Hand-over after the visit to the joint purchasing office of a public hospital group.

They need a small brushless gearmotor with a built-in encoder, to turn the instruments of their surgical robots. They will tender for 3,000 a year. Controllers are tendered separately, so position must come out over an openly published serial protocol. The drive must know its rotor angle at switch-on without moving, because an instrument may be inside a patient. It must turn evenly at 1 rpm.

Output:
- 0.67 Nm continuous up to 50 rpm
- the same torque at 1,170 rpm for one minute in five, resting in between
- 1.0 Nm for a second or two at low speed
- on the shaft, 50 N sideways 10 mm from the mounting face, and 30 N along it either way

Supply: 30 V, 4 A, briefly 6 A.

Their drive module fixes these:
- a clamp for a 22 mm round body, which draws off heat at 6 K/W into 20 °C; nobody can touch the body
- a plate with a 15 mm pilot hole, 2 mm deep, and six M2 screws on a 19 mm circle, reaching 4 mm into the drive
- a 6 mm shaft, 20.5 mm long from the plate, with a flat 12 mm long and 5.5 mm across
- a socket, adjustable in depth, for three 1 mm power pins and five 0.6 mm signal pins on a 14.8 mm circle, each at least 6 mm free; from the first signal pin the others follow 18° apart, and the power pins lie the other way at 73°, 95° and 117°

Length from shaft tip to pin ends: 145 mm at most. Mass: 280 g at most.

The whole module goes through steam at 134 °C. They want 500 cycles. The tender also scores repair: a worn gear train must not scrap the motor.

Bids will settle near 900 euros, so our works cost should stay under 450. We are a precision turning and gear shop. We can broach inside teeth only right through a piece, and we have no coil winder.

The designer's answer:

**What 22 mm has to deliver**

0.67 Nm at 1,170 rpm is 82 W at the shaft. A motor inside a 22 mm body gives some tens of millinewton metres, so the power has to come from speed. With one planetary stage of about 5.5:1 the motor would have to give over 0.13 Nm, five times too much. A single 30.7:1 stage on a 13-tooth sun would need a ring of 386 teeth. Three smaller stages would add about a tenth more loss and push the motor past 4 A. I take two stages of 5.54:1, together 30.7:1. At 0.9 a stage the motor must give 27 mNm at 36,000 rpm, since 27 × 30.7 × 0.81 = 0.67 Nm.

A slotted stator gives more torque per amp, but its teeth cog, and that shows at 1 rpm. I choose a slotless one: a self-supporting copper tube, 13.2 mm outside and 9.1 mm inside, in plain iron rings. A coil maker can supply the tube, which suits a shop without a winder. The rotor has two poles, so the field turns at 600 Hz. Four poles would double that, and eddy loss in the 0.35 mm laminations would rise about fourfold.

I estimate 6.8 mNm/A with a warm magnet, still to be tested. That gives 27 mNm at 4 A. The voltage is 0.0068 × 3,770 rad/s plus 4 A × 0.83 ohm hot, or 29 V of the 30. The hot copper loses 4² × 0.83 = 13 W.

**Two stages through one ring**

Both stages use 13, 23 and 59 teeth of module 0.3. Different stages could be matched better to their loads, but would need a second broach and more set-ups. The 450 euros decide for one set of teeth. The suns are shifted by +0.3, because 13 teeth would otherwise be undercut.

The ring's teeth can't be cut in the housing. The output bearing's bore is 15 mm and the teeth open to 17.1, so no broach gets through. The ring is therefore a separate piece of 420, 16.6 mm long, broached through, hardened to 50 HRC and ground. It is pressed into a 304 housing, which welds well. The interference is 0.06 mm. The H7 bore can take 0.021 of it, grinding perhaps 0.012, and 134 °C another 0.016, because 304 grows more than 420. The last 0.011 still presses at about 5 MPa: even with a greasy friction of 0.07, 0.07 × 5 × π × 20 × 16 × 10 mm gives 3.5 Nm against a peak of 1.

The output stage has four planets. Their tips pass each other by 0.3 mm, so a fifth won't fit. At 1.0 Nm each pin carries 1.0 / (4 × 5.4 mm) = 46 N; with three planets it would be 62 N. Each tooth contact takes 23 N, about 650 MPa at the pitch point with even sharing, so sun and planets are hardened 420 with ground running or press seats. The input stage needs only three planets. They turn at 16,700 rpm on 2.5 mm pins, which is 2.2 m/s of sliding. There I use phosphor bronze on hardened steel, with grease.

The pins are stepped, and the plates are pressed up to their shoulders. That leaves each planet 0.1 mm of play at either end without any setting. The input carrier floats 0.2 mm each way between shims.

**Shaft, rotor and bearings**

The output shaft and its carrier are one piece of 420 in two 696 bearings, 6.5 mm apart between centres. With 50 N at 10.25 mm, the front bearing takes 50 × 24.75 / 6.5 = 190 N and the rear one 140 N. The static rating of a stainless 696 is about 400 N. A wider spacing would relieve them but cost length. A push on the shaft ends on a snap ring in the housing, a pull on the flange's shoulder. The front bearing bridges the seam between flange and housing, and so centres the mounting face on the shaft.

The rotor is a neodymium tube between two balance rings, shut in a welded 0.15 mm sleeve. At 8.5 mm it leaves 0.3 mm to the winding. It runs in two 623 bearings. A nut clamps the front one; the rear one slides under a wave washer, so heat can't jam the rotor.

**Steam, signals and wires**

Flange, gear housing and adapter are joined by laser welds all round, as are the motor housing and its rear flange. Welded outer pieces are 316 or 304. The shaft runs in a spring-loaded PTFE seal; a rubber lip would harden sooner in steam. Epoxy closes the encoder cap.

An encoder on the output would see the gear play, but it would need room and wires beside the bearings. I put a 4 mm magnet on the rotor's tail, 1 mm from an absolute Hall chip. It gives the rotor's angle at once over BiSS or SSI, which is what the motor needs to start correctly.

There is no cable. Three sleeved leads run from the winding board to the encoder board, whose eight pins are the connector. Two more leads serve a thermistor in the winding's head; the controller cuts the current back at 120 °C.

**Making and joining it**

At 3,000 a year most metal pieces are turned from bar, and the suns and planets are then hobbed. Planet pins and contact pins are headed from wire. The 112 laminations are stamped from strip. End rings and encoder cap are moulded in PPS with 40% glass, which asks for 0.6° of draft on their tall outer walls. Bearings, seal, magnets, winding, washers and chip are bought.

Stack and winding are bonded into the motor housing and the rear flange is welded on. The balanced rotor then enters from the front, through an 8.8 mm opening. After the nut come the rear bearing, a picked shim, the washer and its cover, then the encoder. The gearhead is built from both ends and welded shut. The motor screws into it by an M17 × 0.5 thread behind a 16 mm pilot, while the pinion is turned into mesh. Welding this joint too would be tighter, but then a worn gear train would take the motor with it.

**Against the hand-over note**

- 0.67 Nm up to 50 rpm: to be tested. About 14 W at 6 K/W brings the body to 104 °C, and the winding comes close to the 120 °C limit. The 16 K left for 13 W allow 1.2 K/W from winding to body, which has to be worked out.
- 0.67 Nm at 1,170 rpm, one minute in five: missed from cold on the estimated motor constant, and to be tested with the changed motor. About 35 W averages 7 W, or 42 K, and one minute adds some 20 K. Torque has no margin if the gears lose more than a tenth a stage, and voltage has only 1 V. For the drag of iron and rotor bearings 4 A leaves just 0.2 mNm, so the motor must change as told under 30 V.
- 1.0 Nm peak: to be tested. At low speed 6 A gives 41 mNm × 30.7 × 0.81 = 1.0 Nm, with nothing to spare; the changed motor must give more.
- 50 N and 30 N on the shaft: met, with 190 N on the worse bearing against about 400 N static. With the 30 N, 0.6 × 190 + 0.5 × 30 = 129 N, which doesn't govern.
- Even running at 1 rpm: to be tested; the stator has no slots to cog.
- Angle at switch-on, open protocol: met for the rotor. The output's own angle and gear play are not measured, so the robot must find its zero. That search could injure a patient, so our data sheet must forbid it unless the instrument is out. It must also require a controller that feeds the encoder its 5 V and 20 mA from a battery through a power cut, and goes on counting the rotor's turns. The drive itself can enforce neither, so this stays open: the buyer must be asked to write both into the controllers' tender.
- 30 V, 4 A and 6 A: missed from cold on the estimated motor constant, which is to be tested. A cold magnet is about a tenth stronger, and top speed then takes 0.0075 × 3,770 + 3.6 × 0.6 = 30.4 V. The motor needs a magnet that weakens less with heat, such as samarium cobalt, and a longer stack to make up for its weaker field; 13 mm of length is free. With 7 mNm/A hot, 7.2 cold and no more resistance than now, top speed would take at most 29.7 V.
- 22 mm body, plate and shaft: met at nominal size. The pilot is 1.8 mm long, so that the mounting face seats first; at 2 mm it would fill its hole. The seal sits 0.7 mm behind the mounting face, and its lip ends 0.1 mm inside the pilot. With the seal 1 mm further forward, the lip would reach 0.7 mm beyond the hole's depth. The pilot is turned to h7 and enters any hole that isn't under 15 mm. The M2 threads leave only 0.5 mm of wall outside them, and 0.2 mm at the chamfered face; the tightening torque they bear has to be worked out.
- Socket: the pins' pattern is met, and they stand 6.8 mm free. Their angle to the mounting screws is missed: it depends on where the M17 thread comes tight, so the socket would have to turn as well. As it adjusts only in depth, the motor joint must be changed before release so that this angle can be set, and the buyer has to name it. Still to be worked out, and not in the model, is a joint that can be tightened at any angle, yet holds the motor square, keeps steam out and comes apart for repair.
- Length: met, 131.6 of 145 mm.
- Mass: met on an estimate of 235 g against 280, to be weighed.
- 500 steam cycles: to be tested. The sliding seal, the encoder's bonded joints and the screwed joint, which only its locker seals, are the likely limits.
- Repair: not yet shown. As drawn, the gearhead is exchanged whole after the thread's locker is released; the new motor joint must still allow that. The pinion stays on the motor; pulling a worn one off its shaft is to be tested, and how to press on a new one without loading the bearings' balls is still to be found.
- 450 euros: not costed, which must be done before we bid. The shared teeth, the bought winding and the standard bearings serve it.

design.py (build123d, millimetres) builds the pieces and their assembly, and ends with product, the parts list, where each made piece names the folder of its shop programs. Its other words: bodies: what moves as one, the first standing still; joins: how the copies of a body hold; joints: a tree, each at 0 in the pose drawn; flexible: thin and springy; couples: gears, screws, belts and cables; cables: drawn only; order: each copy with the way it comes from, and how far; show: about six seconds of the product at work; stands: false if it is held, hung or bolted down; mounted: what a wall, door or bench holds; planet: wheels on a carrier; part_of: the larger machine; in_place: wound, tied or threaded where it sits; yearly: how many are made in a year; spec: the ratings, loads, sizes and flows of such a product; drives: what moves each axis; tools: tool points with their payload; tolerances: datums, sizes and fits that matter, by piece. Part 1 of 2:

FILE: design.py
"""Brushless servo gearmotor, 22 mm: two-stage planetary gearhead 30.7:1, slotless two-pole motor, absolute magnetic encoder.

Every piece is built along its own z, which points to the rear, with z = 0 at its front or seating face.
A name that ends in _X is a station along the drive, from the mounting face."""

from math import acos, cos, degrees, pi, radians, sin, tan

from build123d import *


BODY_D = 22
LEAD_IN = 0.3  # chamfer of bores and spigots
EDGE = 0.15  # chamfer of seams and small pieces
PRESS = 0.02  # interference of press fits
SLIP = 0.04  # clearance of spigots and running fits
PILOT_PLAY = 0.01  # clearance of the two spigots that centre the pinion in the ring gear
REAMED_BAND = [-0.009, 0.009]  # of press seats in pieces that are hardened elsewhere
JOURNAL_OVER = 0.003  # k5 journals over their bearings' bore
FINE_PITCH = 0.5
RELIEF_W, RELIEF_OVER = 1, 0.2  # run-out behind an inside thread
UNDERCUT_W, UNDERCUT_DEPTH = 0.5, 0.25  # at the root of a welded spigot
DRILL_ANGLE = 140
DRAFT, MOULD_R = 0.6, 0.3  # of moulded outer walls and inside corners

# Teeth: 20 degree involute; both stages share the ring
MODULE, PRESSURE_ANGLE = 0.3, 20
SUN_TEETH, PLANET_TEETH = 13, 23
RING_TEETH = SUN_TEETH + 2 * PLANET_TEETH
SHIFT = 0.3  # plus on the suns, minus on planets and ring
BACKLASH = 0.03
STAGE_RATIO = 1 + RING_TEETH / SUN_TEETH
RATIO = STAGE_RATIO**2
ORBIT_R = MODULE * (SUN_TEETH + PLANET_TEETH) / 2
SUN_D = MODULE * (SUN_TEETH + 2 + 2 * SHIFT)
SUN_ROOT_D = MODULE * (SUN_TEETH - 2.5 + 2 * SHIFT)
PLANET_D = MODULE * (PLANET_TEETH + 2 - 2 * SHIFT)
PLANET_ROOT_D = MODULE * (PLANET_TEETH - 2.5 - 2 * SHIFT)
RING_TIP_D = 17.1  # tips shortened to clear the planets' roots
RING_ROOT_D = MODULE * (RING_TEETH + 2.5 - 2 * SHIFT)
PLANET_W, END_PLAY = 5, 0.1
OUTPUT_PLANETS, INPUT_PLANETS = 4, 3
INPUT_ANGLE = 30
CAGE_L = 10  # a carrier over both its plates
PLANET_SPAN = PLANET_W + 2 * END_PLAY

# Planet pins are stepped: both plates are pressed up to their shoulders, which set the span
OUTPUT_BORE, OUTPUT_HOLE_D = 3, 2.5  # in the planet and in the plates
INPUT_BORE, INPUT_HOLE_D = 2.5, 2  # thinner in the fast stage, for less friction
PIN_SUNK, PIN_HOLE_EDGE = 0.1, 0.1

# Output flange: the mounting face has a 15 mm pilot and six M2 on a 19 mm circle
PILOT_D, PILOT_L = 15, 1.8  # the plate's hole is 2 deep, so the mounting face seats first
FLANGE_L = 7.2
MOUNT_CIRCLE, MOUNT_HOLES, MOUNT_ANGLE = 19, 6, 30
MOUNT_D, MOUNT_DRILL = 2, 1.6
MOUNT_DEPTH, MOUNT_DRILL_DEPTH = 4, 5
LIP_HOLE_D = 7
SEAL_D, SEAL_W, SEAL_X = 9.5, 2.8, 0.7  # the lip ends inside the pilot
SEAL_LIP_L, SEAL_LIP_T, SEAL_GRIP = 2.4, 0.35, 0.2  # drawn free, under the shaft's size and over the bore's
BARB_D, BARB_L, BARB_X = 9.3, 0.6, SEAL_X + SEAL_W + END_PLAY  # the seal snaps in behind it
SEAL_SPRING_D, SEAL_SPRING_CIRCLE = 0.8, 8

# Output bearings: 696
SHAFT_D, OUT_BEARING_D, OUT_BEARING_W = 6, 15, 5
OUT_RACE_D, OUT_BALL_D, OUT_BALLS = 8.9, 2.4, 8
SPACER_D, SPACER_W = 8, 1.5
FRONT_BEARING_X = 5.5
SPACER_X = FRONT_BEARING_X + OUT_BEARING_W
REAR_BEARING_X = SPACER_X + SPACER_W
SHOULDER_X = REAR_BEARING_X + OUT_BEARING_W
OUT_JOURNAL_D = SHAFT_D + JOURNAL_OVER
OUT_SEAT_D, OUT_SEAT_LEAD_IN = OUT_BEARING_D + 0.02, 0.5
GROOVE_PLAY = 0.1
SHAFT_RING_D, SHAFT_RING_BORE, SHAFT_RING_T = 7.1, 5.7, 0.5
BORE_RING_D, BORE_RING_BORE, BORE_RING_T = 15.7, 13.7, 0.7  # takes a push on the shaft
BORE_GROOVE = SPACER_X - GROOVE_PLAY, SPACER_X + BORE_RING_T
OUT_WAVE_D, OUT_WAVE_BORE, OUT_WAVE_GAP = 14.8, 13, SPACER_W - BORE_RING_T
OUT_WAVE_T, OUT_WAVE_SQUEEZE = 0.25, 0.35  # drawn at the free height

# Output shaft and its carrier
SHAFT_L, FLAT_L, FLAT_ACROSS = 20.5, 12, 5.5  # h6
CENTRE_D, CENTRE_PILOT_D, CENTRE_DEPTH = 2.65, 1.25, 2.5  # DIN 332 A
SHOULDER_L = 0.3
CARRIER_D = 16.6
OUTPUT_COVER_T, INPUT_COVER_T, COVER_BORE = 1.5, 2, 5.2
OUTPUT_CARRIER_T = CAGE_L - PLANET_SPAN - OUTPUT_COVER_T
OUTPUT_CARRIER_X = SHOULDER_X + SHOULDER_L
OUTPUT_PLANET_X = OUTPUT_CARRIER_X + OUTPUT_CARRIER_T + END_PLAY
OUTPUT_COVER_X = OUTPUT_PLANET_X + PLANET_W + END_PLAY

# Input stage, floating between two DIN 988 shims; the rim shim is picked from 0.1 to 0.3 to set the float
SHIM_T, FLOAT = 0.2, 0.2  # the float is each way
SUN_SHIM_D, SUN_SHIM_BORE, RIM_SHIM_D, RIM_SHIM_BORE = 10, 5, 20, 14
INPUT_CARRIER_T = CAGE_L - PLANET_SPAN - INPUT_COVER_T
INPUT_CARRIER_X = OUTPUT_COVER_X + OUTPUT_COVER_T + FLOAT + SHIM_T
INPUT_PLANET_X = INPUT_CARRIER_X + INPUT_CARRIER_T + END_PLAY
INPUT_COVER_X = INPUT_PLANET_X + PLANET_W + END_PLAY
COVER_HOLE_D = 2.5
SUN_X = OUTPUT_PLANET_X + FLOAT
SUN_L = INPUT_CARRIER_X - SUN_X
PINION_RECESS = 0.6  # keeps the carrier off the pinion's tip
SUN_SEAT_D, SUN_PRESS, SUN_SHANK_L = 3, 0.03, INPUT_CARRIER_T - PINION_RECESS

# Ring housing and motor adapter
CARRIER_ROOM_D, TEETH_X, TEETH_END_X = 18.6, OUTPUT_PLANET_X - LEAD_IN, 37
# The teeth are in a ring of their own, which a broach can pass through and which is hardened apart from the welded housing
RING_SEAT_D, RING_PRESS, RING_L = 20, 0.06, TEETH_END_X - TEETH_X
SOCKET_D, SOCKET_TAPER_L, ADAPTER_SEAM_X = 20.2, 0.6, 39.5
ADAPTER_X = INPUT_COVER_X + INPUT_COVER_T + FLOAT + SHIM_T
MOTOR_X = 48

# Motor housing: a 16 mm pilot and an M17 x 0.5 thread carry the gearhead
COLLAR_D, COLLAR_L = 16, 7.2
COLLAR_THREAD_D, COLLAR_THREAD_L, COLLAR_NECK_D = 17, 3.5, 16.2
ADAPTER_THREAD_L, ADAPTER_MOUTH_L = 3.7, 0.8
HOUSING_L, HOUSING_BORE, FRONT_WALL = 49.6, 21, 1.5
ROTOR_WAY_D = 8.8  # the rotor goes in through the bearing's shoulder
NUT_D, NUT_L, NUT_BORE, NUT_NOSE_D, NUT_NOSE_L = 13, 2.6, 6, 9.8, 0.6
NUT_HOLE_D, NUT_HOLE_CIRCLE = 1.5, 9
NUT_GRIP = 0.2  # the bearing stands proud of its seat

# Rotor bearings: 623, each inside an O-ring
BEARING_BORE, BEARING_D, BEARING_W = 3, 10, 4
JOURNAL_D, SEAT_D = BEARING_BORE + JOURNAL_OVER, BEARING_D + 0.01  # the outer rings slide in
RACE_D, BALL_D, BALLS = 5.2, 1.6, 7
BEARING_Z = -3  # from the motor's shoulder
O_RING_CORD, O_GROOVE_D, O_GROOVE_W, O_GROOVE_Z = 1, 11.8, 1.3, 2  # a light squeeze of 10%
ROTOR_WAVE_D, ROTOR_WAVE_BORE, ROTOR_WAVE_GAP = 9.8, 8, 0.7
ROTOR_WAVE_T, ROTOR_WAVE_SQUEEZE = 0.12, 0.25  # one turn, drawn at the free height
ROTOR_SHIM_T = 0.2  # picked from 0.1 to 0.5, in steps of 0.05, to give the wave washer its gap

# Stator
LAMINATION_D, LAMINATION_BORE = 20.9, 13.5
LAMINATION_T, LAMINATIONS = 0.35, 112
END_RING_D, FRONT_RING_T = 20.8, 1.3
STACK_X = MOTOR_X + FRONT_WALL + FRONT_RING_T
STACK_L = LAMINATIONS * LAMINATION_T
REAR_RING_X = STACK_X + STACK_L
REAR_RING_L, PLASTIC_WALL = 3.8, 0.8
STACK_PLAY = 0.4  # room for the stack's length, which is set to one lamination
LEDGE_D, LEDGE_Z = 17.6, 2.2
WINDING_D, WINDING_OVERHANG = 13.2, 0.9
WINDING_BORE = 9.1  # the turns can't be pressed into a thinner wall
NOSE_TAPER, NOSE_TAPER_L = 0.3, 0.5  # leads the winding into the stack
WINDING_X = STACK_X - WINDING_OVERHANG
WINDING_L = WINDING_OVERHANG + STACK_L + PLASTIC_WALL
HEAD_D, HEAD_L = 17, 1.2
STRANDS, STRAND_GAP, STRAND_TWIST = 24, 0.5, 90  # the bundles of wire run in rhombs
COIL_TURNS, WIRES, WIRE_D = 32, 2, 0.265  # the wires are wound in parallel
COIL_ENDS, COIL_END_D, COIL_END_L = 6, 0.5, 1.4
LINER_T = 0.05  # wrapped over the whole tube, so that it stands out of the stack at both ends
WINDING_BOARD_D, WINDING_BOARD_BORE, WINDING_BOARD_T = 18.9, 12.8, 0.8
WINDING_BOARD_X = REAR_RING_X + LEDGE_Z
LEAD_R, LEAD_ANGLES, LEAD_D, LEAD_L = 8, (30, 150, 270), 0.8, 11
NTC_R, NTC_ANGLE, NTC_L, NTC_W = 7.6, 210, 1, 0.5  # a thermistor under the board, bedded in the winding's head
NTC_BED_D, NTC_X = 1.6, WINDING_BOARD_X - NTC_W
SENSOR_ANGLES, SENSOR_HOLE_D = (NTC_ANGLE - 14, NTC_ANGLE + 14), 1.6  # its two leads
HOLE_OVER = 0.2  # a board's hole over its lead
LEAD_SLEEVE_D, LEAD_SLEEVE_BORE = 1.5, 0.9  # insulates a lead in the rear flange
LEAD_SLEEVE_L, SENSOR_SLEEVE_L = 4.5, 6.5  # from the winding board to a boss of the cap, or to its web

# Rear flange and spring cover
REAR_FLANGE_X = REAR_RING_X + REAR_RING_L + STACK_PLAY
REAR_HUB_D, REAR_HUB_L = 12.2, 1.7
REAR_SPIGOT_L = MOTOR_X + HOUSING_L - REAR_FLANGE_X
REAR_COLLAR_L = 0.7
RIM_D, RIM_BORE, RIM_L = 20.3, 19, 1.5
CAP_X = MOTOR_X + HOUSING_L + REAR_COLLAR_L
SPRING_COVER_D, SPRING_COVER_BORE = 13, 6

# Rotor: the magnet is centred on two ground lands and bonded between them; the sleeve is welded onto a spigot of each balance ring
ROTOR_D, SLEEVE_L = 8.5, 34
SLEEVE_T, SLEEVE_PLAY = 0.15, 0.05  # the play is at each end
SLEEVE_BORE = ROTOR_D - 2 * SLEEVE_T
CENTRING = 0.02  # clearance of the magnet on its lands and of the sleeve on its spigots
CORE_D, LAND_L, WAIST_D = 4.2, 3, 4  # the waist holds 0.1 of elastic adhesive
BALANCE_L, HUB_D, HUB_L = 3, 5, 1.9  # the hubs are the bearings' abutments, 4.2 at least for a 623
SPIGOT_L, BALANCE_BORE, BALANCE_SEAT_L, SEAT_TAPER_L = 0.7, 3.2, 3.5, 0.6
BALANCE_RING_L = SPIGOT_L + BALANCE_L + HUB_L
MAGNET_D, MAGNET_BORE, MAGNET_L = SLEEVE_BORE - SLIP, CORE_D + CENTRING, SLEEVE_L - 2 * (SPIGOT_L + END_PLAY)
BALANCE_GRADE, TRIM_L, TRIM_DEPTH = 2.5, 2.2, 0.6  # ISO 21940; the largest flat that balancing grinds on a ring
CORE_X = MOTOR_X + BEARING_Z + BEARING_W
CORE_L = SLEEVE_L + 2 * (BALANCE_L + HUB_L)  # between the bearings
CORE_ENDS = BALANCE_RING_L, CORE_L - BALANCE_RING_L  # the shoulders on which the rings stop
TAIL_BEARING_X = CORE_X + CORE_L
LOCK_D, LOCK_L, JOURNAL_HOLE_D = 4.8, 1, BEARING_BORE - PRESS
STUB_L, TAIL_L = 4, 1.4
NOSE_L = STUB_L + LOCK_L + BEARING_W
TARGET_D, TARGET_L, TARGET_POCKET_D, HOLDER_D = 4, 1.5, 4.05, 5.2
TARGET_X = TAIL_BEARING_X + BEARING_W + TAIL_L
SPRING_COVER_L = CAP_X - TAIL_BEARING_X - BEARING_W - ROTOR_SHIM_T - ROTOR_WAVE_GAP
PINION_L, PINION_FACE, HOB_D = 13.5, 6, 16
PINION_X = CORE_X - BEARING_W - LOCK_L - PINION_L
PINION_BORE_L, PINION_DRILL, PINION_DRILL_L = 4.3, 2.8, 4.8
PINION_VENT_D = 1.2

# Encoder
CAP_L, SKIRT_BORE = 6, 20.4
WEB_T, WEB_BORE, BOARD_Z = 1, 12, 3.3
WEB_LIP_D, WEB_LIP_L = 13, 0.5
BOSS_D, BOSS_PROUD = 2.6, 0.5
BOSS_HOLE_D = BOSS_D + 0.3
BOARD_D, BOARD_T, BOARD_POCKET_D = 20, 1, 20.2
KEY_ANGLES, KEY_D, KEY_PROUD, NOTCH_D = (7, 50), 1.6, 0.4, 1.8
BOARD_X = CAP_X + BOARD_Z
CHIP_W, CHIP_T = 5, 0.9
CONTACT_R, CONTACT_L, CONTACT_HEAD_L = 7.4, 9.5, 0.4
TIP_ROUNDING = 0.4  # of a contact pin's diameter
PHASE_PIN_D, PHASE_HEAD_D, PHASE_ANGLES = 1, 1.6, (73, 95, 117)
SIGNAL_PIN_D, SIGNAL_HEAD_D, SIGNAL_ANGLES = 0.6, 1.1, (0, -18, -36, -54, -72)

UP = (Align.CENTER, Align.CENTER, Align.MIN)


def boss(d, z0, z1, mode=Mode.ADD):
    """A round feature along z."""
    with Locations((0, 0, z0)):
        Cylinder(d / 2, z1 - z0, align=UP, mode=mode)


def bore(d, z0, z1):
    boss(d, z0, z1, Mode.SUBTRACT)


def drill_point(d, angle=DRILL_ANGLE):
    return d / 2 / tan(radians(angle / 2))


def drilled(d, z0, z1):
    """A blind hole from z0, full to z1, that ends in the drill's point."""
    bore(d, min(z0, z1), max(z0, z1))
    with Locations(Location((0, 0, z1), (0 if z1 > z0 else 180, 0, 0))):
        Cone(d / 2, 0, drill_point(d), align=UP, mode=Mode.SUBTRACT)


def rims(part, *places):
    """The circular edges at (diameter, z)."""
    circles = part.edges().filter_by(GeomType.CIRCLE)
    return [e for e in circles if any(abs(2 * e.radius - d) < 1e-4 and abs(e.arc_center.Z - z) < 1e-4 for d, z in places)]


def polar(r, angle):
    return r * cos(radians(angle)), r * sin(radians(angle))


def ring(d, hole, length, edge=0):
    with BuildPart() as part:
        boss(d, 0, length)
        bore(hole, 0, length)
        if edge:
            chamfer(part.edges().filter_by(GeomType.CIRCLE), edge)
    return part.part


def flank(teeth, shift, root_d, tip_d, thinned):
    """One involute flank from root to tip: (radius, degrees from the middle of the tooth)."""
    pressure = radians(PRESSURE_ANGLE)
    base_r = MODULE * teeth / 2 * cos(pressure)
    at_base = (pi / 2 + 2 * shift * tan(pressure) - thinned / MODULE) / teeth + tan(pressure) - pressure
    start = max(base_r, root_d / 2)
    radii = [start + (tip_d / 2 - start) * k / 2 for k in range(3)]
    points = [(r, degrees(at_base - tan(acos(base_r / r)) + acos(base_r / r))) for r in radii]
    return [(root_d / 2, points[0][1])] * (start > root_d / 2) + points


SUN_FLANK = flank(SUN_TEETH, SHIFT, SUN_ROOT_D, SUN_D, BACKLASH / 2)
PLANET_FLANK = flank(PLANET_TEETH, -SHIFT, PLANET_ROOT_D, PLANET_D, BACKLASH / 2)
RING_FLANK = flank(RING_TEETH, -SHIFT, RING_TIP_D - MODULE / 2, RING_ROOT_D, -BACKLASH / 2)


def tooth_gap(teeth, side):
    """The gap that follows the tooth on +x, open beyond the tips."""
    pitch = 360 / teeth
    with BuildSketch() as gap:
        with BuildLine():
            sides = [[polar(r, a) for r, a in side], [polar(r, pitch - a) for r, a in side]]
            for points in sides:
                Line(points[0], points[1])
                ThreePointArc(*points[1:])
            ThreePointArc(sides[0][0], polar(side[0][0], pitch / 2), sides[1][0])
            Polyline(sides[0][-1], polar(side[-1][0] + MODULE, pitch / 2), sides[1][-1])
        make_face()
    return gap.sketch


def cut_teeth(teeth, side, width):
    gap = tooth_gap(teeth, side)
    extrude([gap.face().rotate(Axis.Z, k * 360 / teeth) for k in range(teeth)], width, dir=(0, 0, 1), mode=Mode.SUBTRACT)


def ring_space():
    """One space of the ring gear, on +x."""
    with BuildSketch() as space:
        with BuildLine():
            sides = [[polar(r, way * a) for r, a in RING_FLANK] for way in (1, -1)]
            for points in sides:
                ThreePointArc(*points)
            for ends in zip(*(points[::2] for points in sides)):
                Line(*ends)
        make_face()
    return space.sketch


# ---- Gearhead


def make_output_flange():
    with BuildPart() as part:
        boss(BODY_D, 0, FLANGE_L)
        boss(PILOT_D, -PILOT_L, 0)
        bore(LIP_HOLE_D, -PILOT_L, SEAL_X)
        bore(SEAL_D, SEAL_X, BARB_X)
        with Locations((0, 0, BARB_X)):
            Cone(BARB_D / 2, SEAL_D / 2, BARB_L, align=UP, mode=Mode.SUBTRACT)
        bore(SEAL_D, BARB_X + BARB_L, FRONT_BEARING_X)
        bore(OUT_SEAT_D, FRONT_BEARING_X, FLANGE_L)
        chamfer(rims(part, (BODY_D, 0), (SEAL_D, FRONT_BEARING_X), (OUT_SEAT_D, FLANGE_L)), LEAD_IN)
        chamfer(rims(part, (PILOT_D, -PILOT_L), (LIP_HOLE_D, -PILOT_L), (BODY_D, FLANGE_L)), EDGE)
        with PolarLocations(MOUNT_CIRCLE / 2, MOUNT_HOLES, MOUNT_ANGLE):
            drilled(MOUNT_DRILL, 0, MOUNT_DRILL_DEPTH)
            bore(MOUNT_D, 0, MOUNT_DEPTH)
    return part.part


def make_ring_housing():
    """z = 0 is the mounting face, as for the flange."""
    with BuildPart() as part:
        boss(BODY_D, FLANGE_L, ADAPTER_SEAM_X)
        bore(OUT_SEAT_D, FLANGE_L, SHOULDER_X)
        bore(BORE_RING_D, *BORE_GROOVE)
        bore(CARRIER_ROOM_D, SHOULDER_X, TEETH_X)
        bore(RING_SEAT_D, TEETH_X, TEETH_END_X)
        with Locations((0, 0, TEETH_END_X)):
            Cone(RING_SEAT_D / 2, SOCKET_D / 2, SOCKET_TAPER_L, align=UP, mode=Mode.SUBTRACT)
        bore(SOCKET_D, TEETH_END_X + SOCKET_TAPER_L, ADAPTER_SEAM_X)
        chamfer(rims(part, (OUT_SEAT_D, SHOULDER_X)), OUT_SEAT_LEAD_IN)
        chamfer(rims(part, (OUT_SEAT_D, FLANGE_L), (SOCKET_D, ADAPTER_SEAM_X)), LEAD_IN)
        chamfer(rims(part, (BODY_D, FLANGE_L), (BODY_D, ADAPTER_SEAM_X)), EDGE)
    return part.part


def make_ring_gear():
    """Alike at both ends."""
    space = ring_space()
    with BuildPart() as part:
        boss(RING_SEAT_D + RING_PRESS, 0, RING_L)
        bore(RING_TIP_D, 0, RING_L)
        chamfer(part.edges().filter_by(GeomType.CIRCLE), LEAD_IN)
        with BuildSketch():
            with PolarLocations(0, RING_TEETH):
                add(space)
        extrude(amount=RING_L, mode=Mode.SUBTRACT)
    return part.part


def make_motor_adapter():
    seam, length = ADAPTER_SEAM_X - ADAPTER_X, MOTOR_X - ADAPTER_X
    thread = length - ADAPTER_THREAD_L
    with BuildPart() as part:
        boss(SOCKET_D - PILOT_PLAY, 0, seam - UNDERCUT_W)
        boss(SOCKET_D - PILOT_PLAY - 2 * UNDERCUT_DEPTH, seam - UNDERCUT_W, seam)
        boss(BODY_D, seam, length)
        bore(COLLAR_D, 0, thread)
        bore(COLLAR_THREAD_D + RELIEF_OVER, thread - RELIEF_W, thread)
        bore(COLLAR_THREAD_D, thread, length)
        bore(COLLAR_THREAD_D + RELIEF_OVER, length - ADAPTER_MOUTH_L, length)
        chamfer(rims(part, (SOCKET_D - PILOT_PLAY, 0), (COLLAR_THREAD_D + RELIEF_OVER, length)), LEAD_IN)
        chamfer(rims(part, (BODY_D, seam), (BODY_D, length), (COLLAR_D, 0)), EDGE)
    return part.part


def make_output_shaft():
    """z = 0 is the mounting face."""
    back = OUTPUT_CARRIER_X + OUTPUT_CARRIER_T
    groove = FRONT_BEARING_X - SHAFT_RING_T - GROOVE_PLAY
    with BuildPart() as part:
        boss(SHAFT_D, -SHAFT_L, groove)
        boss(SHAFT_RING_BORE, groove, FRONT_BEARING_X)
        boss(OUT_JOURNAL_D, FRONT_BEARING_X, SHOULDER_X)
        boss(SPACER_D, SHOULDER_X, OUTPUT_CARRIER_X)
        boss(CARRIER_D, OUTPUT_CARRIER_X, back)
        chamfer(rims(part, (SHAFT_D, -SHAFT_L)), LEAD_IN)
        chamfer(rims(part, (CARRIER_D, OUTPUT_CARRIER_X), (CARRIER_D, back)), EDGE)
        with Locations((FLAT_ACROSS - SHAFT_D / 2, 0, -SHAFT_L)):
            Box(SHAFT_D, SHAFT_D, FLAT_L, align=(Align.MIN, Align.CENTER, Align.MIN), mode=Mode.SUBTRACT)
        with Locations((0, 0, -SHAFT_L)):
            drilled(CENTRE_PILOT_D, 0, CENTRE_DEPTH)
            Cone(CENTRE_D / 2, 0, drill_point(CENTRE_D, 60), align=UP, mode=Mode.SUBTRACT)
        with PolarLocations(ORBIT_R, OUTPUT_PLANETS):
            bore(OUTPUT_HOLE_D, OUTPUT_CARRIER_X, back)
        chamfer(rims(part, (OUTPUT_HOLE_D, back)), PIN_HOLE_EDGE)
    return part.part


def make_bearing_spacer():
    return ring(SPACER_D, SHAFT_D + SLIP, SPACER_W, EDGE)


def planet(hole):
    with BuildPart() as part:
        boss(PLANET_D, 0, PLANET_W)
        bore(hole, 0, PLANET_W)
        chamfer(part.edges().filter_by(GeomType.CIRCLE), EDGE)
        cut_teeth(PLANET_TEETH, PLANET_FLANK, PLANET_W)
    return part.part


def make_output_planet():
    return planet(OUTPUT_BORE)


def make_input_planet():
    return planet(INPUT_BORE)


def stepped_pin(planet_bore, hole_d, carrier_t, cover_t):
    """z = 0 is the shoulder on the carrier."""
    ends = PIN_SUNK - carrier_t, PLANET_SPAN + cover_t - PIN_SUNK
    with BuildPart() as part:
        boss(hole_d + PRESS, *ends)
        boss(planet_bore - SLIP, 0, PLANET_SPAN)
        chamfer(rims(part, *((hole_d + PRESS, z) for z in ends)), LEAD_IN)
    return part.part


def make_planet_pin():
    return stepped_pin(OUTPUT_BORE, OUTPUT_HOLE_D, OUTPUT_CARRIER_T, OUTPUT_COVER_T)


def make_input_pin():
    return stepped_pin(INPUT_BORE, INPUT_HOLE_D, INPUT_CARRIER_T, INPUT_COVER_T)


def carrier_plate(thickness, centre_d, pins, hole_d, recess=0, windows=False):
    """The planets' side is z = 0."""
    with BuildPart() as part:
        boss(CARRIER_D, 0, thickness)
        bore(centre_d, 0, thickness)
        if recess:
            bore(COVER_BORE, 0, recess)
        with PolarLocations(ORBIT_R, pins):
            bore(hole_d, 0, thickness)
        chamfer(rims(part, *((d, z) for d in (CARRIER_D, centre_d) for z in (0, thickness))), EDGE)
        chamfer(rims(part, (hole_d, 0)), PIN_HOLE_EDGE)
        if windows:
            with PolarLocations(ORBIT_R, pins, 180 / pins):
                bore(COVER_HOLE_D, 0, thickness)
    return part.part


def make_output_cover():
    return carrier_plate(OUTPUT_COVER_T, COVER_BORE, OUTPUT_PLANETS, OUTPUT_HOLE_D)


def make_input_carrier():
    return carrier_plate(INPUT_CARRIER_T, SUN_SEAT_D, INPUT_PLANETS, INPUT_HOLE_D, recess=PINION_RECESS)


def make_input_cover():
    return carrier_plate(INPUT_COVER_T, COVER_BORE, INPUT_PLANETS, INPUT_HOLE_D, windows=True)


def make_sun():
    with BuildPart() as part:
        boss(SUN_D, 0, SUN_L)
        boss(SUN_SEAT_D + SUN_PRESS, SUN_L, SUN_L + SUN_SHANK_L)
        chamfer(rims(part, (SUN_D, 0)), LEAD_IN)
        chamfer(rims(part, (SUN_SEAT_D + SUN_PRESS, SUN_L + SUN_SHANK_L)), EDGE)
        cut_teeth(SUN_TEETH, SUN_FLANK, SUN_L)
    return part.part


def make_pinion():
    middle = 180 / SUN_TEETH
    hob = Axis((*polar((SUN_ROOT_D + HOB_D) / 2, middle), PINION_FACE), (*polar(1, middle + 90), 0))
    with BuildPart() as run_out:
        revolve(Pos(0, 0, PINION_FACE) * tooth_gap(SUN_TEETH, SUN_FLANK), hob, 35)
    with BuildPart() as part:
        boss(SUN_D, 0, PINION_L)
        bore(PINION_VENT_D, 0, PINION_L)
        drilled(PINION_DRILL, PINION_L, PINION_L - PINION_DRILL_L)
        bore(JOURNAL_HOLE_D, PINION_L - PINION_BORE_L, PINION_L)
        chamfer(rims(part, (SUN_D, 0), (SUN_D, PINION_L), (JOURNAL_HOLE_D, PINION_L)), EDGE)
        cut_teeth(SUN_TEETH, SUN_FLANK, PINION_FACE)
        with PolarLocations(0, SUN_TEETH):
            add(run_out.part, mode=Mode.SUBTRACT)
    return part.part


# ---- Motor


def make_motor_housing():
    """z = 0 is the shoulder behind the collar."""
    seat = BEARING_Z + NUT_GRIP
    groove = BEARING_Z + O_GROOVE_Z
    with BuildPart() as part:
        boss(COLLAR_D - PILOT_PLAY, -COLLAR_L, -COLLAR_THREAD_L)
        boss(COLLAR_THREAD_D, -COLLAR_THREAD_L, -RELIEF_W)
        boss(COLLAR_NECK_D, -RELIEF_W, 0)
        boss(BODY_D, 0, HOUSING_L)
        bore(NUT_D, -COLLAR_L, seat)
        bore(NUT_D + RELIEF_OVER, seat - RELIEF_W, seat)
        bore(SEAT_D, seat, BEARING_Z + BEARING_W)
        bore(O_GROOVE_D, groove, groove + O_GROOVE_W)
        bore(ROTOR_WAY_D, BEARING_Z + BEARING_W, FRONT_WALL)
        bore(HOUSING_BORE, FRONT_WALL, HOUSING_L)
        chamfer(rims(part, (COLLAR_D - PILOT_PLAY, -COLLAR_L), (COLLAR_THREAD_D, -COLLAR_THREAD_L), (SEAT_D, seat)), LEAD_IN)
        chamfer(rims(part, (BODY_D, 0), (HOUSING_BORE, HOUSING_L)), EDGE)
    return part.part


def make_bearing_nut():
    with BuildPart() as part:
        boss(NUT_D, 0, NUT_L - NUT_NOSE_L)
        boss(NUT_NOSE_D, NUT_L - NUT_NOSE_L, NUT_L)
        bore(NUT_BORE, 0, NUT_L)
        chamfer(rims(part, (NUT_D, 0), (NUT_D, NUT_L - NUT_NOSE_L)), LEAD_IN)
        chamfer(rims(part, (NUT_BORE, 0), (NUT_BORE, NUT_L)), EDGE)
        with PolarLocations(NUT_HOLE_CIRCLE / 2, 2):
            drilled(NUT_HOLE_D, 0, NUT_L / 2)
    return part.part


def make_lamination():
    return ring(LAMINATION_D, LAMINATION_BORE, LAMINATION_T)


def make_front_end_ring():
    with BuildPart() as part:
        boss(END_RING_D, 0, FRONT_RING_T)
        bore(LAMINATION_BORE, 0, FRONT_RING_T)
        chamfer(rims(part, (END_RING_D, 0)), LEAD_IN)
    return part.part


def make_rear_end_ring():
    with BuildPart() as part:
        Cone(END_RING_D / 2 - REAR_RING_L * tan(radians(DRAFT)), END_RING_D / 2, REAR_RING_L, align=UP)
        bore(LAMINATION_BORE, 0, PLASTIC_WALL)
        bore(LEDGE_D, PLASTIC_WALL, LEDGE_Z)
        bore(END_RING_D - 2 * PLASTIC_WALL, LEDGE_Z, REAR_RING_L)
        chamfer(rims(part, (LAMINATION_BORE, PLASTIC_WALL)), EDGE)
        fillet(rims(part, (LEDGE_D, PLASTIC_WALL)), MOULD_R)
    return part.part


def make_winding_board():
    with BuildPart() as part:
        boss(WINDING_BOARD_D, 0, WINDING_BOARD_T)
        bore(WINDING_BOARD_BORE, 0, WINDING_BOARD_T)
        with PolarLocations(LEAD_R, COIL_ENDS):
            bore(COIL_END_D + HOLE_OVER, 0, WINDING_BOARD_T)
        with Locations([polar(LEAD_R, a) for a in LEAD_ANGLES + SENSOR_ANGLES]):
            bore(LEAD_D + HOLE_OVER, 0, WINDING_BOARD_T)
    return part.part


def make_phase_lead():
    with BuildPart() as part:
        boss(LEAD_D, 0, LEAD_L)
    return part.part


def make_rear_flange():
    back = REAR_SPIGOT_L + REAR_COLLAR_L
    groove = TAIL_BEARING_X - REAR_FLANGE_X + O_GROOVE_Z
    with BuildPart() as part:
        boss(REAR_HUB_D, -REAR_HUB_L, 0)
        boss(HOUSING_BORE - SLIP, 0, REAR_SPIGOT_L - UNDERCUT_W)
        boss(HOUSING_BORE - SLIP - 2 * UNDERCUT_DEPTH, REAR_SPIGOT_L - UNDERCUT_W, REAR_SPIGOT_L)
        boss(BODY_D, REAR_SPIGOT_L, back)
        boss(RIM_D, back, back + RIM_L)
        bore(RIM_BORE, back, back + RIM_L)
        bore(SEAT_D, -REAR_HUB_L, back)
        bore(O_GROOVE_D, groove, groove + O_GROOVE_W)
        chamfer(rims(part, (HOUSING_BORE - SLIP, 0), (REAR_HUB_D, -REAR_HUB_L), (SEAT_D, back), (RIM_D, back + RIM_L)), LEAD_IN)
        chamfer(rims(part, (BODY_D, REAR_SPIGOT_L)), EDGE)
        with Locations([polar(LEAD_R, a) for a in LEAD_ANGLES]):
            bore(BOSS_HOLE_D, 0, back)
        with Locations([polar(LEAD_R, a) for a in SENSOR_ANGLES]):
            bore(SENSOR_HOLE_D, 0, back)
    return part.part


def make_spring_cover():
    with BuildPart() as part:
        boss(BEARING_D - SLIP, -SPRING_COVER_L, 0)
        boss(SPRING_COVER_D, 0, RIM_L)
        bore(SPRING_COVER_BORE, -SPRING_COVER_L, RIM_L)
        chamfer(rims(part, (BEARING_D - SLIP, -SPRING_COVER_L), (SPRING_COVER_D, RIM_L), (SPRING_COVER_BORE, RIM_L)), EDGE)
    return part.part


def make_rotor_shaft():
    """z = 0 is the front bearing's rear face. The rings' seats end inside their hubs, so that no corner meets a bearing."""
    front, rear = CORE_ENDS
    end, seat_d = CORE_L + BEARING_W + TAIL_L, BALANCE_BORE + PRESS
    with BuildPart() as part:
        boss(JOURNAL_D, -NOSE_L, end)
        boss(seat_d, front - BALANCE_SEAT_L, rear + BALANCE_SEAT_L)
        with Locations(Location((0, 0, front - BALANCE_SEAT_L), (180, 0, 0)), Location((0, 0, rear + BALANCE_SEAT_L))):
            Cone(seat_d / 2, JOURNAL_D / 2, SEAT_TAPER_L, align=UP)
        boss(WAIST_D, front, rear)
        boss(CORE_D, front, front + LAND_L)
        boss(CORE_D, rear - LAND_L, rear)
        chamfer(rims(part, (JOURNAL_D, -NOSE_L), (JOURNAL_D, end)), EDGE)
    return part.part


def make_balance_ring():
    """z = 0 is the face toward the magnet."""
    spigot_d, back = SLEEVE_BORE - CENTRING, SPIGOT_L + BALANCE_L
    with BuildPart() as part:
        boss(spigot_d, 0, SPIGOT_L)
        boss(ROTOR_D, SPIGOT_L, back)
        boss(HUB_D, back, BALANCE_RING_L)
        bore(BALANCE_BORE, 0, BALANCE_RING_L)
        chamfer(rims(part, (spigot_d, 0), (ROTOR_D, back), (HUB_D, BALANCE_RING_L), (BALANCE_BORE, 0), (BALANCE_BORE, BALANCE_RING_L)), EDGE)
    return part.part


def make_magnet_sleeve():
    return ring(ROTOR_D, SLEEVE_BORE, SLEEVE_L - 2 * SLEEVE_PLAY)


def make_shaft_collar():
    with BuildPart() as part:
        boss(LOCK_D, 0, LOCK_L)
        bore(JOURNAL_HOLE_D, 0, LOCK_L)
        chamfer(rims(part, (LOCK_D, LOCK_L), (JOURNAL_HOLE_D, LOCK_L)), EDGE)
    return part.part


def make_magnet_holder():
    with BuildPart() as part:
        boss(HOLDER_D, 0, TAIL_L + TARGET_L)
        bore(JOURNAL_HOLE_D, 0, TAIL_L)
        bore(TARGET_POCKET_D, TAIL_L, TAIL_L + TARGET_L)
        chamfer(rims(part, (HOLDER_D, 0), (JOURNAL_HOLE_D, 0), (TARGET_POCKET_D, TAIL_L + TARGET_L)), EDGE)
    return part.part


# ---- Encoder


def make_encoder_cap():
    rear_d = BODY_D - 2 * CAP_L * tan(radians(DRAFT))
    web_back = RIM_L + WEB_T
    with BuildPart() as part:
        Cone(BODY_D / 2, rear_d / 2, CAP_L, align=UP)
        bore(SKIRT_BORE, 0, RIM_L)
        bore(BOARD_POCKET_D, web_back, CAP_L)
        boss(WEB_LIP_D, web_back, web_back + WEB_LIP_L)
        bore(WEB_BORE, RIM_L, web_back + WEB_LIP_L)
        fillet(rims(part, (SKIRT_BORE, RIM_L), (BOARD_POCKET_D, web_back)), MOULD_R)
        chamfer(rims(part, (BODY_D, 0), (rear_d, CAP_L), (SKIRT_BORE, 0), (BOARD_POCKET_D, CAP_L)), EDGE)
        with Locations([polar(BOARD_D / 2, a) for a in KEY_ANGLES]):
            boss(KEY_D, web_back, BOARD_Z + BOARD_T + KEY_PROUD)
        with Locations([polar(LEAD_R, a) for a in LEAD_ANGLES]):
            boss(BOSS_D, -BOSS_PROUD, BOARD_Z)
        with Locations([polar(LEAD_R, a) for a in LEAD_ANGLES + SENSOR_ANGLES]):
            bore(LEAD_D + HOLE_OVER, -BOSS_PROUD, BOARD_Z)
        chamfer(rims(part, (LEAD_D + HOLE_OVER, -BOSS_PROUD), (LEAD_D + HOLE_OVER, RIM_L)), LEAD_IN)
        chamfer(rims(part, (BOSS_D, -BOSS_PROUD)), EDGE)
    return part.part


def make_encoder_board():
    """The chip's side is z = BOARD_T and faces the motor, so angles run the other way round."""
    with BuildPart() as part:
        boss(BOARD_D, 0, BOARD_T)
        with Locations([polar(BOARD_D / 2, -a) for a in KEY_ANGLES]):
            bore(NOTCH_D, 0, BOARD_T)
        for r, angles, d in ((LEAD_R, LEAD_ANGLES + SENSOR_ANGLES, LEAD_D), (CONTACT_R, PHASE_ANGLES, PHASE_PIN_D), (CONTACT_R, SIGNAL_ANGLES, SIGNAL_PIN_D)):
            with Locations([polar(r, -a) for a in angles]):
                bore(d + HOLE_OVER, 0, BOARD_T)
    return part.part


def contact_pin(d, head_d):
    with BuildPart() as part:
        boss(head_d, -CONTACT_HEAD_L, 0)
        boss(d, 0, CONTACT_L)
        fillet(rims(part, (d, CONTACT_L)), TIP_ROUNDING * d)
    return part.part


def make_phase_pin():
    return contact_pin(PHASE_PIN_D, PHASE_HEAD_D)


def make_signal_pin():
    return contact_pin(SIGNAL_PIN_D, SIGNAL_HEAD_D)


# ---- Bought parts


def inner_ring(hole, outside, width, race_d, ball_d):
    with BuildPart() as part:
        boss(race_d, 0, width)
        bore(hole, 0, width)
        chamfer(rims(part, (hole, 0), (hole, width)), EDGE)
        with Locations((0, 0, width / 2)):
            Torus((hole + outside) / 4, ball_d / 2 + 0.02, mode=Mode.SUBTRACT)
    return part.part


def outer_ring(hole, outside, width, race_d, ball_d, balls):
    """With its balls, their cage and both shields as one"""
    circle, land, recess, shield = (hole + outside) / 2, hole + outside - race_d, 0.2, 0.25
    with BuildPart() as part:
        boss(outside, 0, width)
        bore(race_d + 0.2, 0, width)
        for z0, z1 in ((0, recess), (recess + shield, width - recess - shield), (width - recess, width)):
            bore(land, z0, z1)
        chamfer(rims(part, (outside, 0), (outside, width)), LEAD_IN)
        with Locations((0, 0, width / 2)):
            with PolarLocations(circle / 2, balls):
                Sphere(ball_d / 2, rotation=(0, 0, 180))
            Torus(circle / 2, ball_d / 5)
    return part.part


def snap_ring(d, hole, thickness):
    with BuildPart() as part:
        boss(d, 0, thickness)
        bore(hole, 0, thickness)
        Box(d, d / 6, thickness, align=(Align.MIN, Align.CENTER, Align.MIN), mode=Mode.SUBTRACT)
    return part.part


def wave_washer(d, hole, thickness, gap, squeeze):
    """Three waves."""
    rise = (gap + squeeze - thickness) / 2
    with BuildLine() as waves:
        for r in (hole / 2, d / 2):
            Spline([(*polar(r, a), (gap - thickness) / 2 + rise * cos(radians(3 * a))) for a in range(0, 360, 15)], periodic=True)
    with BuildPart() as part:
        add(Solid.extrude(Face.make_surface_from_curves(*waves.edges()), (0, 0, thickness)))
    return part.part


def make_shaft_seal():
    shaft, rim, lip = (SHAFT_D - SEAL_GRIP) / 2, (SEAL_D + SEAL_GRIP) / 2, LIP_HOLE_D / 2
    with BuildPart() as part:
        with BuildSketch(Plane.XZ):
            Polygon((shaft, -SEAL_LIP_L), (shaft + SEAL_LIP_T / 2, -SEAL_LIP_L), (lip - 0.05, -1), (lip - 0.05, 0), (rim - 0.4, 0), (rim, 0.8),
                    (rim, SEAL_W), (shaft + 0.4, SEAL_W), (shaft, SEAL_W - 0.8), (shaft, 1), (shaft + 0.2, 0), (shaft + 0.2, -1), align=None)
            with Locations((SEAL_SPRING_CIRCLE / 2, SEAL_W - 0.5)):
                SlotCenterToCenter(1.4, SEAL_SPRING_D - 0.2, rotation=90, mode=Mode.SUBTRACT)
            with Locations((SEAL_SPRING_CIRCLE / 2, SEAL_W / 2)):
                Circle(SEAL_SPRING_D / 2, mode=Mode.SUBTRACT)
        revolve(axis=Axis.Z)
    return part.part


def torus(circle_d, cord_d):
    with BuildPart() as part:
        Torus(circle_d / 2, cord_d / 2)
    return part.part


def rod(d, length, edge):
    with BuildPart() as part:
        boss(d, 0, length)
        chamfer(part.edges().filter_by(GeomType.CIRCLE), edge)
    return part.part


def tapered_tube(d):
    """The winding's outline at diameter d, with the taper at its nose."""
    with BuildPart() as part:
        Cone(d / 2 - NOSE_TAPER, d / 2, NOSE_TAPER_L, align=UP)
        boss(d, NOSE_TAPER_L, WINDING_L)
    return part.part


def make_winding():
    """Six rhombic coils, baked into a tube. Two opposite ones in series make a phase; the phases' six ends leave from the head."""
    top = WINDING_L + HEAD_L
    with BuildPart() as part:
        with BuildSketch(Plane.XY.offset(NOSE_TAPER_L), mode=Mode.PRIVATE) as section:
            Circle(WINDING_D / 2)
            with PolarLocations(WINDING_D / 2, STRANDS):
                Circle(STRAND_GAP / 2, mode=Mode.SUBTRACT)
        half_l = (WINDING_L - NOSE_TAPER_L) / 2
        half = Solid.extrude_linear_with_rotation(section.sketch.face(), (0, 0, NOSE_TAPER_L), (0, 0, half_l), STRAND_TWIST)
        add([half, half.mirror(Plane.XY.offset(NOSE_TAPER_L + half_l))])
        Cone(WINDING_D / 2 - NOSE_TAPER, WINDING_D / 2, NOSE_TAPER_L, align=UP)
        boss(HEAD_D, WINDING_L, top)
        bore(WINDING_BORE, 0, top)
        fillet(rims(part, (WINDING_BORE, 0), (WINDING_BORE, top), (HEAD_D, WINDING_L)), HEAD_L / 2)
        with PolarLocations(LEAD_R, COIL_ENDS):
            boss(COIL_END_D, top, top + COIL_END_L)
        with Locations(polar(NTC_R, NTC_ANGLE)):
            bore(NTC_BED_D, NTC_X - WINDING_X, top)
    return part.part


def make_liner():
    outside, inside = tapered_tube(WINDING_D + 2 * LINER_T), tapered_tube(WINDING_D)
    with BuildPart() as part:
        add(outside)
        add(inside, mode=Mode.SUBTRACT)
    return part.part


def make_thermistor():
    with BuildPart() as part:
        Box(NTC_W, NTC_L, NTC_W, align=UP)
    return part.part


def make_encoder_chip():
    with BuildPart() as part:
        Box(CHIP_W, CHIP_W, CHIP_T, align=UP)
    return part.part


# ---- Places

AXIS_Z = BODY_D / 2
FORWARD, REARWARD = [-1, 0, 0], [1, 0, 0]


def point(x, r=0, angle=0):
    up, near = polar(r, angle)
    return [x, -near, AXIS_Z + up]


def at(x, r=0, angle=0, turn=0):
    """At station x, r off the axis toward angle, turned about its own z."""
    return Plane(point(x, r, angle), x_dir=(0, 0, 1), z_dir=(1, 0, 0)).location * Rot(0, 0, turn)


def in_mesh(x, angle):
    """A planet, rolled round the ring to angle."""
    return at(x, ORBIT_R, angle, angle * (1 - RING_TEETH / PLANET_TEETH))

OUTPUT_ANGLES = [k * 360 / OUTPUT_PLANETS for k in range(OUTPUT_PLANETS)]
INPUT_ANGLES = [INPUT_ANGLE + k * 360 / INPUT_PLANETS for k in range(INPUT_PLANETS)]
OUT_BEARING_XS = (FRONT_BEARING_X, REAR_BEARING_X)
BEARING_XS = (MOTOR_X + BEARING_Z, TAIL_BEARING_X)
SLEEVE_X = CORE_X + HUB_L + BALANCE_L

if __name__ == "__main__":
    out_inner = inner_ring(SHAFT_D, OUT_BEARING_D, OUT_BEARING_W, OUT_RACE_D, OUT_BALL_D)
    out_outer = outer_ring(SHAFT_D, OUT_BEARING_D, OUT_BEARING_W, OUT_RACE_D, OUT_BALL_D, OUT_BALLS)
    rotor_inner = inner_ring(BEARING_BORE, BEARING_D, BEARING_W, RACE_D, BALL_D)
    rotor_outer = outer_ring(BEARING_BORE, BEARING_D, BEARING_W, RACE_D, BALL_D, BALLS)
    output_pin, input_pin = make_planet_pin(), make_input_pin()
    o_ring = torus(BEARING_D + O_RING_CORD, O_RING_CORD)
    output_planet, input_planet = make_output_planet(), make_input_planet()
    lamination, balance_ring = make_lamination(), make_balance_ring()
    lead = make_phase_lead()
    lead_sleeve, sensor_sleeve = (ring(LEAD_SLEEVE_D, LEAD_SLEEVE_BORE, length) for length in (LEAD_SLEEVE_L, SENSOR_SLEEVE_L))
    phase_pin, signal_pin = make_phase_pin(), make_signal_pin()
    assembly = Compound(children=[
        at(0) * make_output_flange(),  # Output flange-1
        at(SEAL_X) * make_shaft_seal(),  # Shaft seal-1
        at(SEAL_X + SEAL_W / 2) * torus(SEAL_SPRING_CIRCLE, SEAL_SPRING_D),  # Seal spring-1
        at(0) * make_ring_housing(),  # Ring housing-1
        at(TEETH_X) * make_ring_gear(),  # Ring gear-1
        at(ADAPTER_X) * make_motor_adapter(),  # Motor adapter-1
        at(0) * make_output_shaft(),  # Output shaft-1
        *[at(x) * out_inner for x in OUT_BEARING_XS],  # Output bearing inner
        *[at(x) * out_outer for x in OUT_BEARING_XS],  # Output bearing outer
        at(SPACER_X) * make_bearing_spacer(),  # Bearing spacer-1
        at(SPACER_X, turn=60) * snap_ring(BORE_RING_D, BORE_RING_BORE, BORE_RING_T),  # Bore snap ring-1
        at(SPACER_X + BORE_RING_T, turn=60) * wave_washer(OUT_WAVE_D, OUT_WAVE_BORE, OUT_WAVE_T, OUT_WAVE_GAP, OUT_WAVE_SQUEEZE),  # Output wave washer-1
        at(FRONT_BEARING_X - SHAFT_RING_T) * snap_ring(SHAFT_RING_D, SHAFT_RING_BORE, SHAFT_RING_T),  # Shaft snap ring-1
        *[at(OUTPUT_PLANET_X - END_PLAY, ORBIT_R, a) * output_pin for a in OUTPUT_ANGLES],  # Planet pin
        *[in_mesh(OUTPUT_PLANET_X, a) * output_planet for a in OUTPUT_ANGLES],  # Output planet
        at(OUTPUT_COVER_X) * make_output_cover(),  # Output cover-1
        at(INPUT_CARRIER_X - SHIM_T) * ring(SUN_SHIM_D, SUN_SHIM_BORE, SHIM_T),  # Sun shim-1
        at(SUN_X) * make_sun(),  # Sun-1
        at(INPUT_CARRIER_X + INPUT_CARRIER_T, turn=INPUT_ANGLE) * Rot(180, 0, 0) * make_input_carrier(),  # Input carrier-1
        *[at(INPUT_PLANET_X - END_PLAY, ORBIT_R, a) * input_pin for a in INPUT_ANGLES],  # Input pin
        *[in_mesh(INPUT_PLANET_X, a) * input_planet for a in INPUT_ANGLES],  # Input planet
        at(INPUT_COVER_X, turn=INPUT_ANGLE) * make_input_cover(),  # Input cover-1
        at(ADAPTER_X - SHIM_T) * ring(RIM_SHIM_D, RIM_SHIM_BORE, SHIM_T),  # Rim shim-1
        at(PINION_X, turn=INPUT_ANGLE * STAGE_RATIO) * make_pinion(),  # Pinion-1
        at(MOTOR_X) * make_motor_housing(),  # Motor housing-1
        at(MOTOR_X + BEARING_Z - NUT_L) * make_bearing_nut(),  # Bearing nut-1
        *[at(x) * rotor_inner for x in BEARING_XS],  # Rotor bearing inner
        *[at(x) * rotor_outer for x in BEARING_XS],  # Rotor bearing outer
        *[at(x + O_GROOVE_Z + O_GROOVE_W / 2) * o_ring for x in BEARING_XS],  # O-ring
        at(MOTOR_X + FRONT_WALL) * make_front_end_ring(),  # Front end ring-1
        *[at(STACK_X + k * LAMINATION_T) * lamination for k in range(LAMINATIONS)],  # Lamination
        at(REAR_RING_X) * make_rear_end_ring(),  # Rear end ring-1
        at(WINDING_X) * make_liner(),  # Liner-1
        at(WINDING_X) * make_winding(),  # Winding-1
        at(WINDING_BOARD_X) * make_winding_board(),  # Winding board-1
        *[at(WINDING_BOARD_X, LEAD_R, a) * lead for a in LEAD_ANGLES],  # Phase lead
        at(NTC_X, NTC_R, NTC_ANGLE, NTC_ANGLE) * make_thermistor(),  # Thermistor-1
        *[at(WINDING_BOARD_X, LEAD_R, a) * lead for a in SENSOR_ANGLES],  # Sensor lead
        *[at(WINDING_BOARD_X + WINDING_BOARD_T, LEAD_R, a) * lead_sleeve for a in LEAD_ANGLES],  # Lead sleeve
        *[at(WINDING_BOARD_X + WINDING_BOARD_T, LEAD_R, a) * sensor_sleeve for a in SENSOR_ANGLES],  # Sensor sleeve
        at(REAR_FLANGE_X) * make_rear_flange(),  # Rear flange-1
        at(TAIL_BEARING_X + BEARING_W) * ring(ROTOR_WAVE_D, ROTOR_WAVE_BORE, ROTOR_SHIM_T),  # Rotor shim-1
        at(TAIL_BEARING_X + BEARING_W + ROTOR_SHIM_T) * wave_washer(ROTOR_WAVE_D, ROTOR_WAVE_BORE, ROTOR_WAVE_T, ROTOR_WAVE_GAP, ROTOR_WAVE_SQUEEZE),  # Rotor wave washer-1
        at(CAP_X) * make_spring_cover(),  # Spring cover-1
        at(CORE_X) * make_rotor_shaft(),  # Rotor shaft-1
        at(CORE_X + CORE_ENDS[0]) * Rot(180, 0, 0) * balance_ring,  # Balance ring-1
        at(CORE_X + CORE_ENDS[1]) * balance_ring,  # Balance ring-2
        at(SLEEVE_X + SPIGOT_L + END_PLAY) * ring(MAGNET_D, MAGNET_BORE, MAGNET_L, EDGE),  # Rotor magnet-1
        at(SLEEVE_X + SLEEVE_PLAY) * make_magnet_sleeve(),  # Magnet sleeve-1
        at(PINION_X + PINION_L) * make_shaft_collar(),  # Shaft collar-1
        at(TARGET_X - TAIL_L) * make_magnet_holder(),  # Magnet holder-1
        at(TARGET_X) * rod(TARGET_D, TARGET_L, EDGE),  # Target magnet-1
        at(CAP_X) * make_encoder_cap(),  # Encoder cap-1
        at(BOARD_X + BOARD_T) * Rot(180, 0, 0) * make_encoder_board(),  # Encoder board-1
        at(BOARD_X - CHIP_T) * make_encoder_chip(),  # Encoder chip-1
        *[at(BOARD_X, CONTACT_R, a) * phase_pin for a in PHASE_ANGLES],  # Phase pin
        *[at(BOARD_X, CONTACT_R, a) * signal_pin for a in SIGNAL_ANGLES],  # Signal pin
    ])


def copies(name, count):
    return [f"{name}-{k}" for k in range(1, count + 1)]


def made(name, material, finish="stainless steel", **more):
    return {name: {"folder": name.lower().replace(" ", "_"), "material": material, "finish": finish, **more}}


def fine_thread(male, d, z0, z1):
    return {"male": male, "d": d, "pitch": FINE_PITCH, "from": [0, 0, z0], "to": [0, 0, z1]}


def fit(size, d, z, centre=(0, 0)):
    """The band of the round face of diameter d at z."""
    return {"at": [centre[0] + d / 2, centre[1], z], "size": size}


def put(names, way, travel):
    return {"put": [names] if isinstance(names, str) else names, "from": way, "travel": travel}


def hinge(name, on, where):
    return {"name": name, "type": "hinge", "on": on, "moves": name, "at": where, "axis": REARWARD}


def bearing(name, k):
    return [f"{name} bearing inner-{k}", f"{name} bearing outer-{k}"]


output_pins, input_pins = copies("Planet pin", OUTPUT_PLANETS), copies("Input pin", INPUT_PLANETS)
output_planets, input_planets = copies("Output planet", OUTPUT_PLANETS), copies("Input planet", INPUT_PLANETS)
laminations, balance_rings = copies("Lamination", LAMINATIONS), copies("Balance ring", 2)
leads = copies("Phase lead", len(LEAD_ANGLES)) + copies("Sensor lead", len(SENSOR_ANGLES))
contacts = copies("Phase pin", len(PHASE_ANGLES)) + copies("Signal pin", len(SIGNAL_ANGLES))
planets = [(p, p.lower().replace("-", " "), carrier, point(x + PLANET_W / 2, ORBIT_R, a))
           for names, carrier, x, angles in ((output_planets, "output", OUTPUT_PLANET_X, OUTPUT_ANGLES), (input_planets, "input carrier", INPUT_PLANET_X, INPUT_ANGLES))
           for p, a in zip(names, angles)]

VOLTS, MOTOR_AMPS, PEAK_AMPS, WINDING_OHMS = 30, 4, 6, 0.6
MOTOR_NM, MOTOR_RPM, STAGE_EFFICIENCY = 0.027, 36000, 0.9
RATED_NM = round(MOTOR_NM * RATIO * STAGE_EFFICIENCY**2, 2)
PEAK_NM = round(RATED_NM * PEAK_AMPS / MOTOR_AMPS, 1)

product = {
    "name": "Brushless servo gearmotor 22 mm with encoder",
    "yearly": 3000,
    "pieces": {
        **made("Output flange", "stainless steel 316"),
        **made("Ring housing", "stainless steel 304"),
        **made("Ring gear", "stainless steel 420"),
        **made("Motor adapter", "stainless steel 316", threads=[fine_thread(False, COLLAR_THREAD_D, MOTOR_X - ADAPTER_X, MOTOR_X - ADAPTER_X - ADAPTER_THREAD_L)]),
        **made("Output shaft", "stainless steel 420"),
        **made("Bearing spacer", "stainless steel 303"),
        **made("Planet pin", "stainless steel 420"),
        **made("Output planet", "stainless steel 420"),
        **made("Output cover", "stainless steel 430"),  # expands as its pins do, so the fits hold when hot
        **made("Sun", "stainless steel 420"),
        **made("Input carrier", "stainless steel 430"),
        **made("Input pin", "stainless steel 420"),
        **made("Input planet", "phosphor bronze", "bronze"),
        **made("Input cover", "stainless steel 430"),
        **made("Pinion", "stainless steel 420"),
        **made("Motor housing", "stainless steel 316", threads=[fine_thread(True, COLLAR_THREAD_D, -COLLAR_THREAD_L, -RELIEF_W), fine_thread(False, NUT_D, -COLLAR_L, BEARING_Z + NUT_GRIP - RELIEF_W)]),
        **made("Bearing nut", "stainless steel 303", threads=[fine_thread(True, NUT_D, 0, NUT_L - NUT_NOSE_L)]),
        **made("Lamination", "electrical steel M270-35A", "grey steel"),
        **made("Front end ring", "PPS-GF40", "black plastic"),
        **made("Rear end ring", "PPS-GF40", "black plastic"),
        **made("Winding board", "FR4", "green"),
        **made("Phase lead", "copper", "tin"),
        **made("Sensor lead", "copper", "tin", folder="phase_lead"),
        **made("Rear flange", "stainless steel 316"),
        **made("Spring cover", "stainless steel 316"),
        **made("Rotor shaft", "stainless steel 420"),
        **made("Balance ring", "stainless steel 316"),
        **made("Magnet sleeve", "stainless steel 316", "grey steel"),
        **made("Shaft collar", "stainless steel 303"),
        **made("Magnet holder", "stainless steel 303"),
        **made("Encoder cap", "PPS-GF40", "black plastic"),
        **made("Encoder board", "FR4", "green"),
        **made("Phase pin", "brass C260", "gold"),
        **made("Signal pin", "brass C260", "gold"),
        # All four bearings are stainless, shielded and greased for steam; the names give only their sizes
        "Output bearing inner": {"bought": "BEARING 696"},
        "Output bearing outer": {"bought": "BEARING 696"},
        "Rotor bearing inner": {"bought": "BEARING 623"},
        "Rotor bearing outer": {"bought": "BEARING 623"},
        "Shaft seal": {"bought": "spring-loaded PTFE rotary shaft seal 6 x 9.5 x 2.8", "material": "PTFE", "finish": "#d8cca0 plastic", "flexible": True, "grams": 0.2},
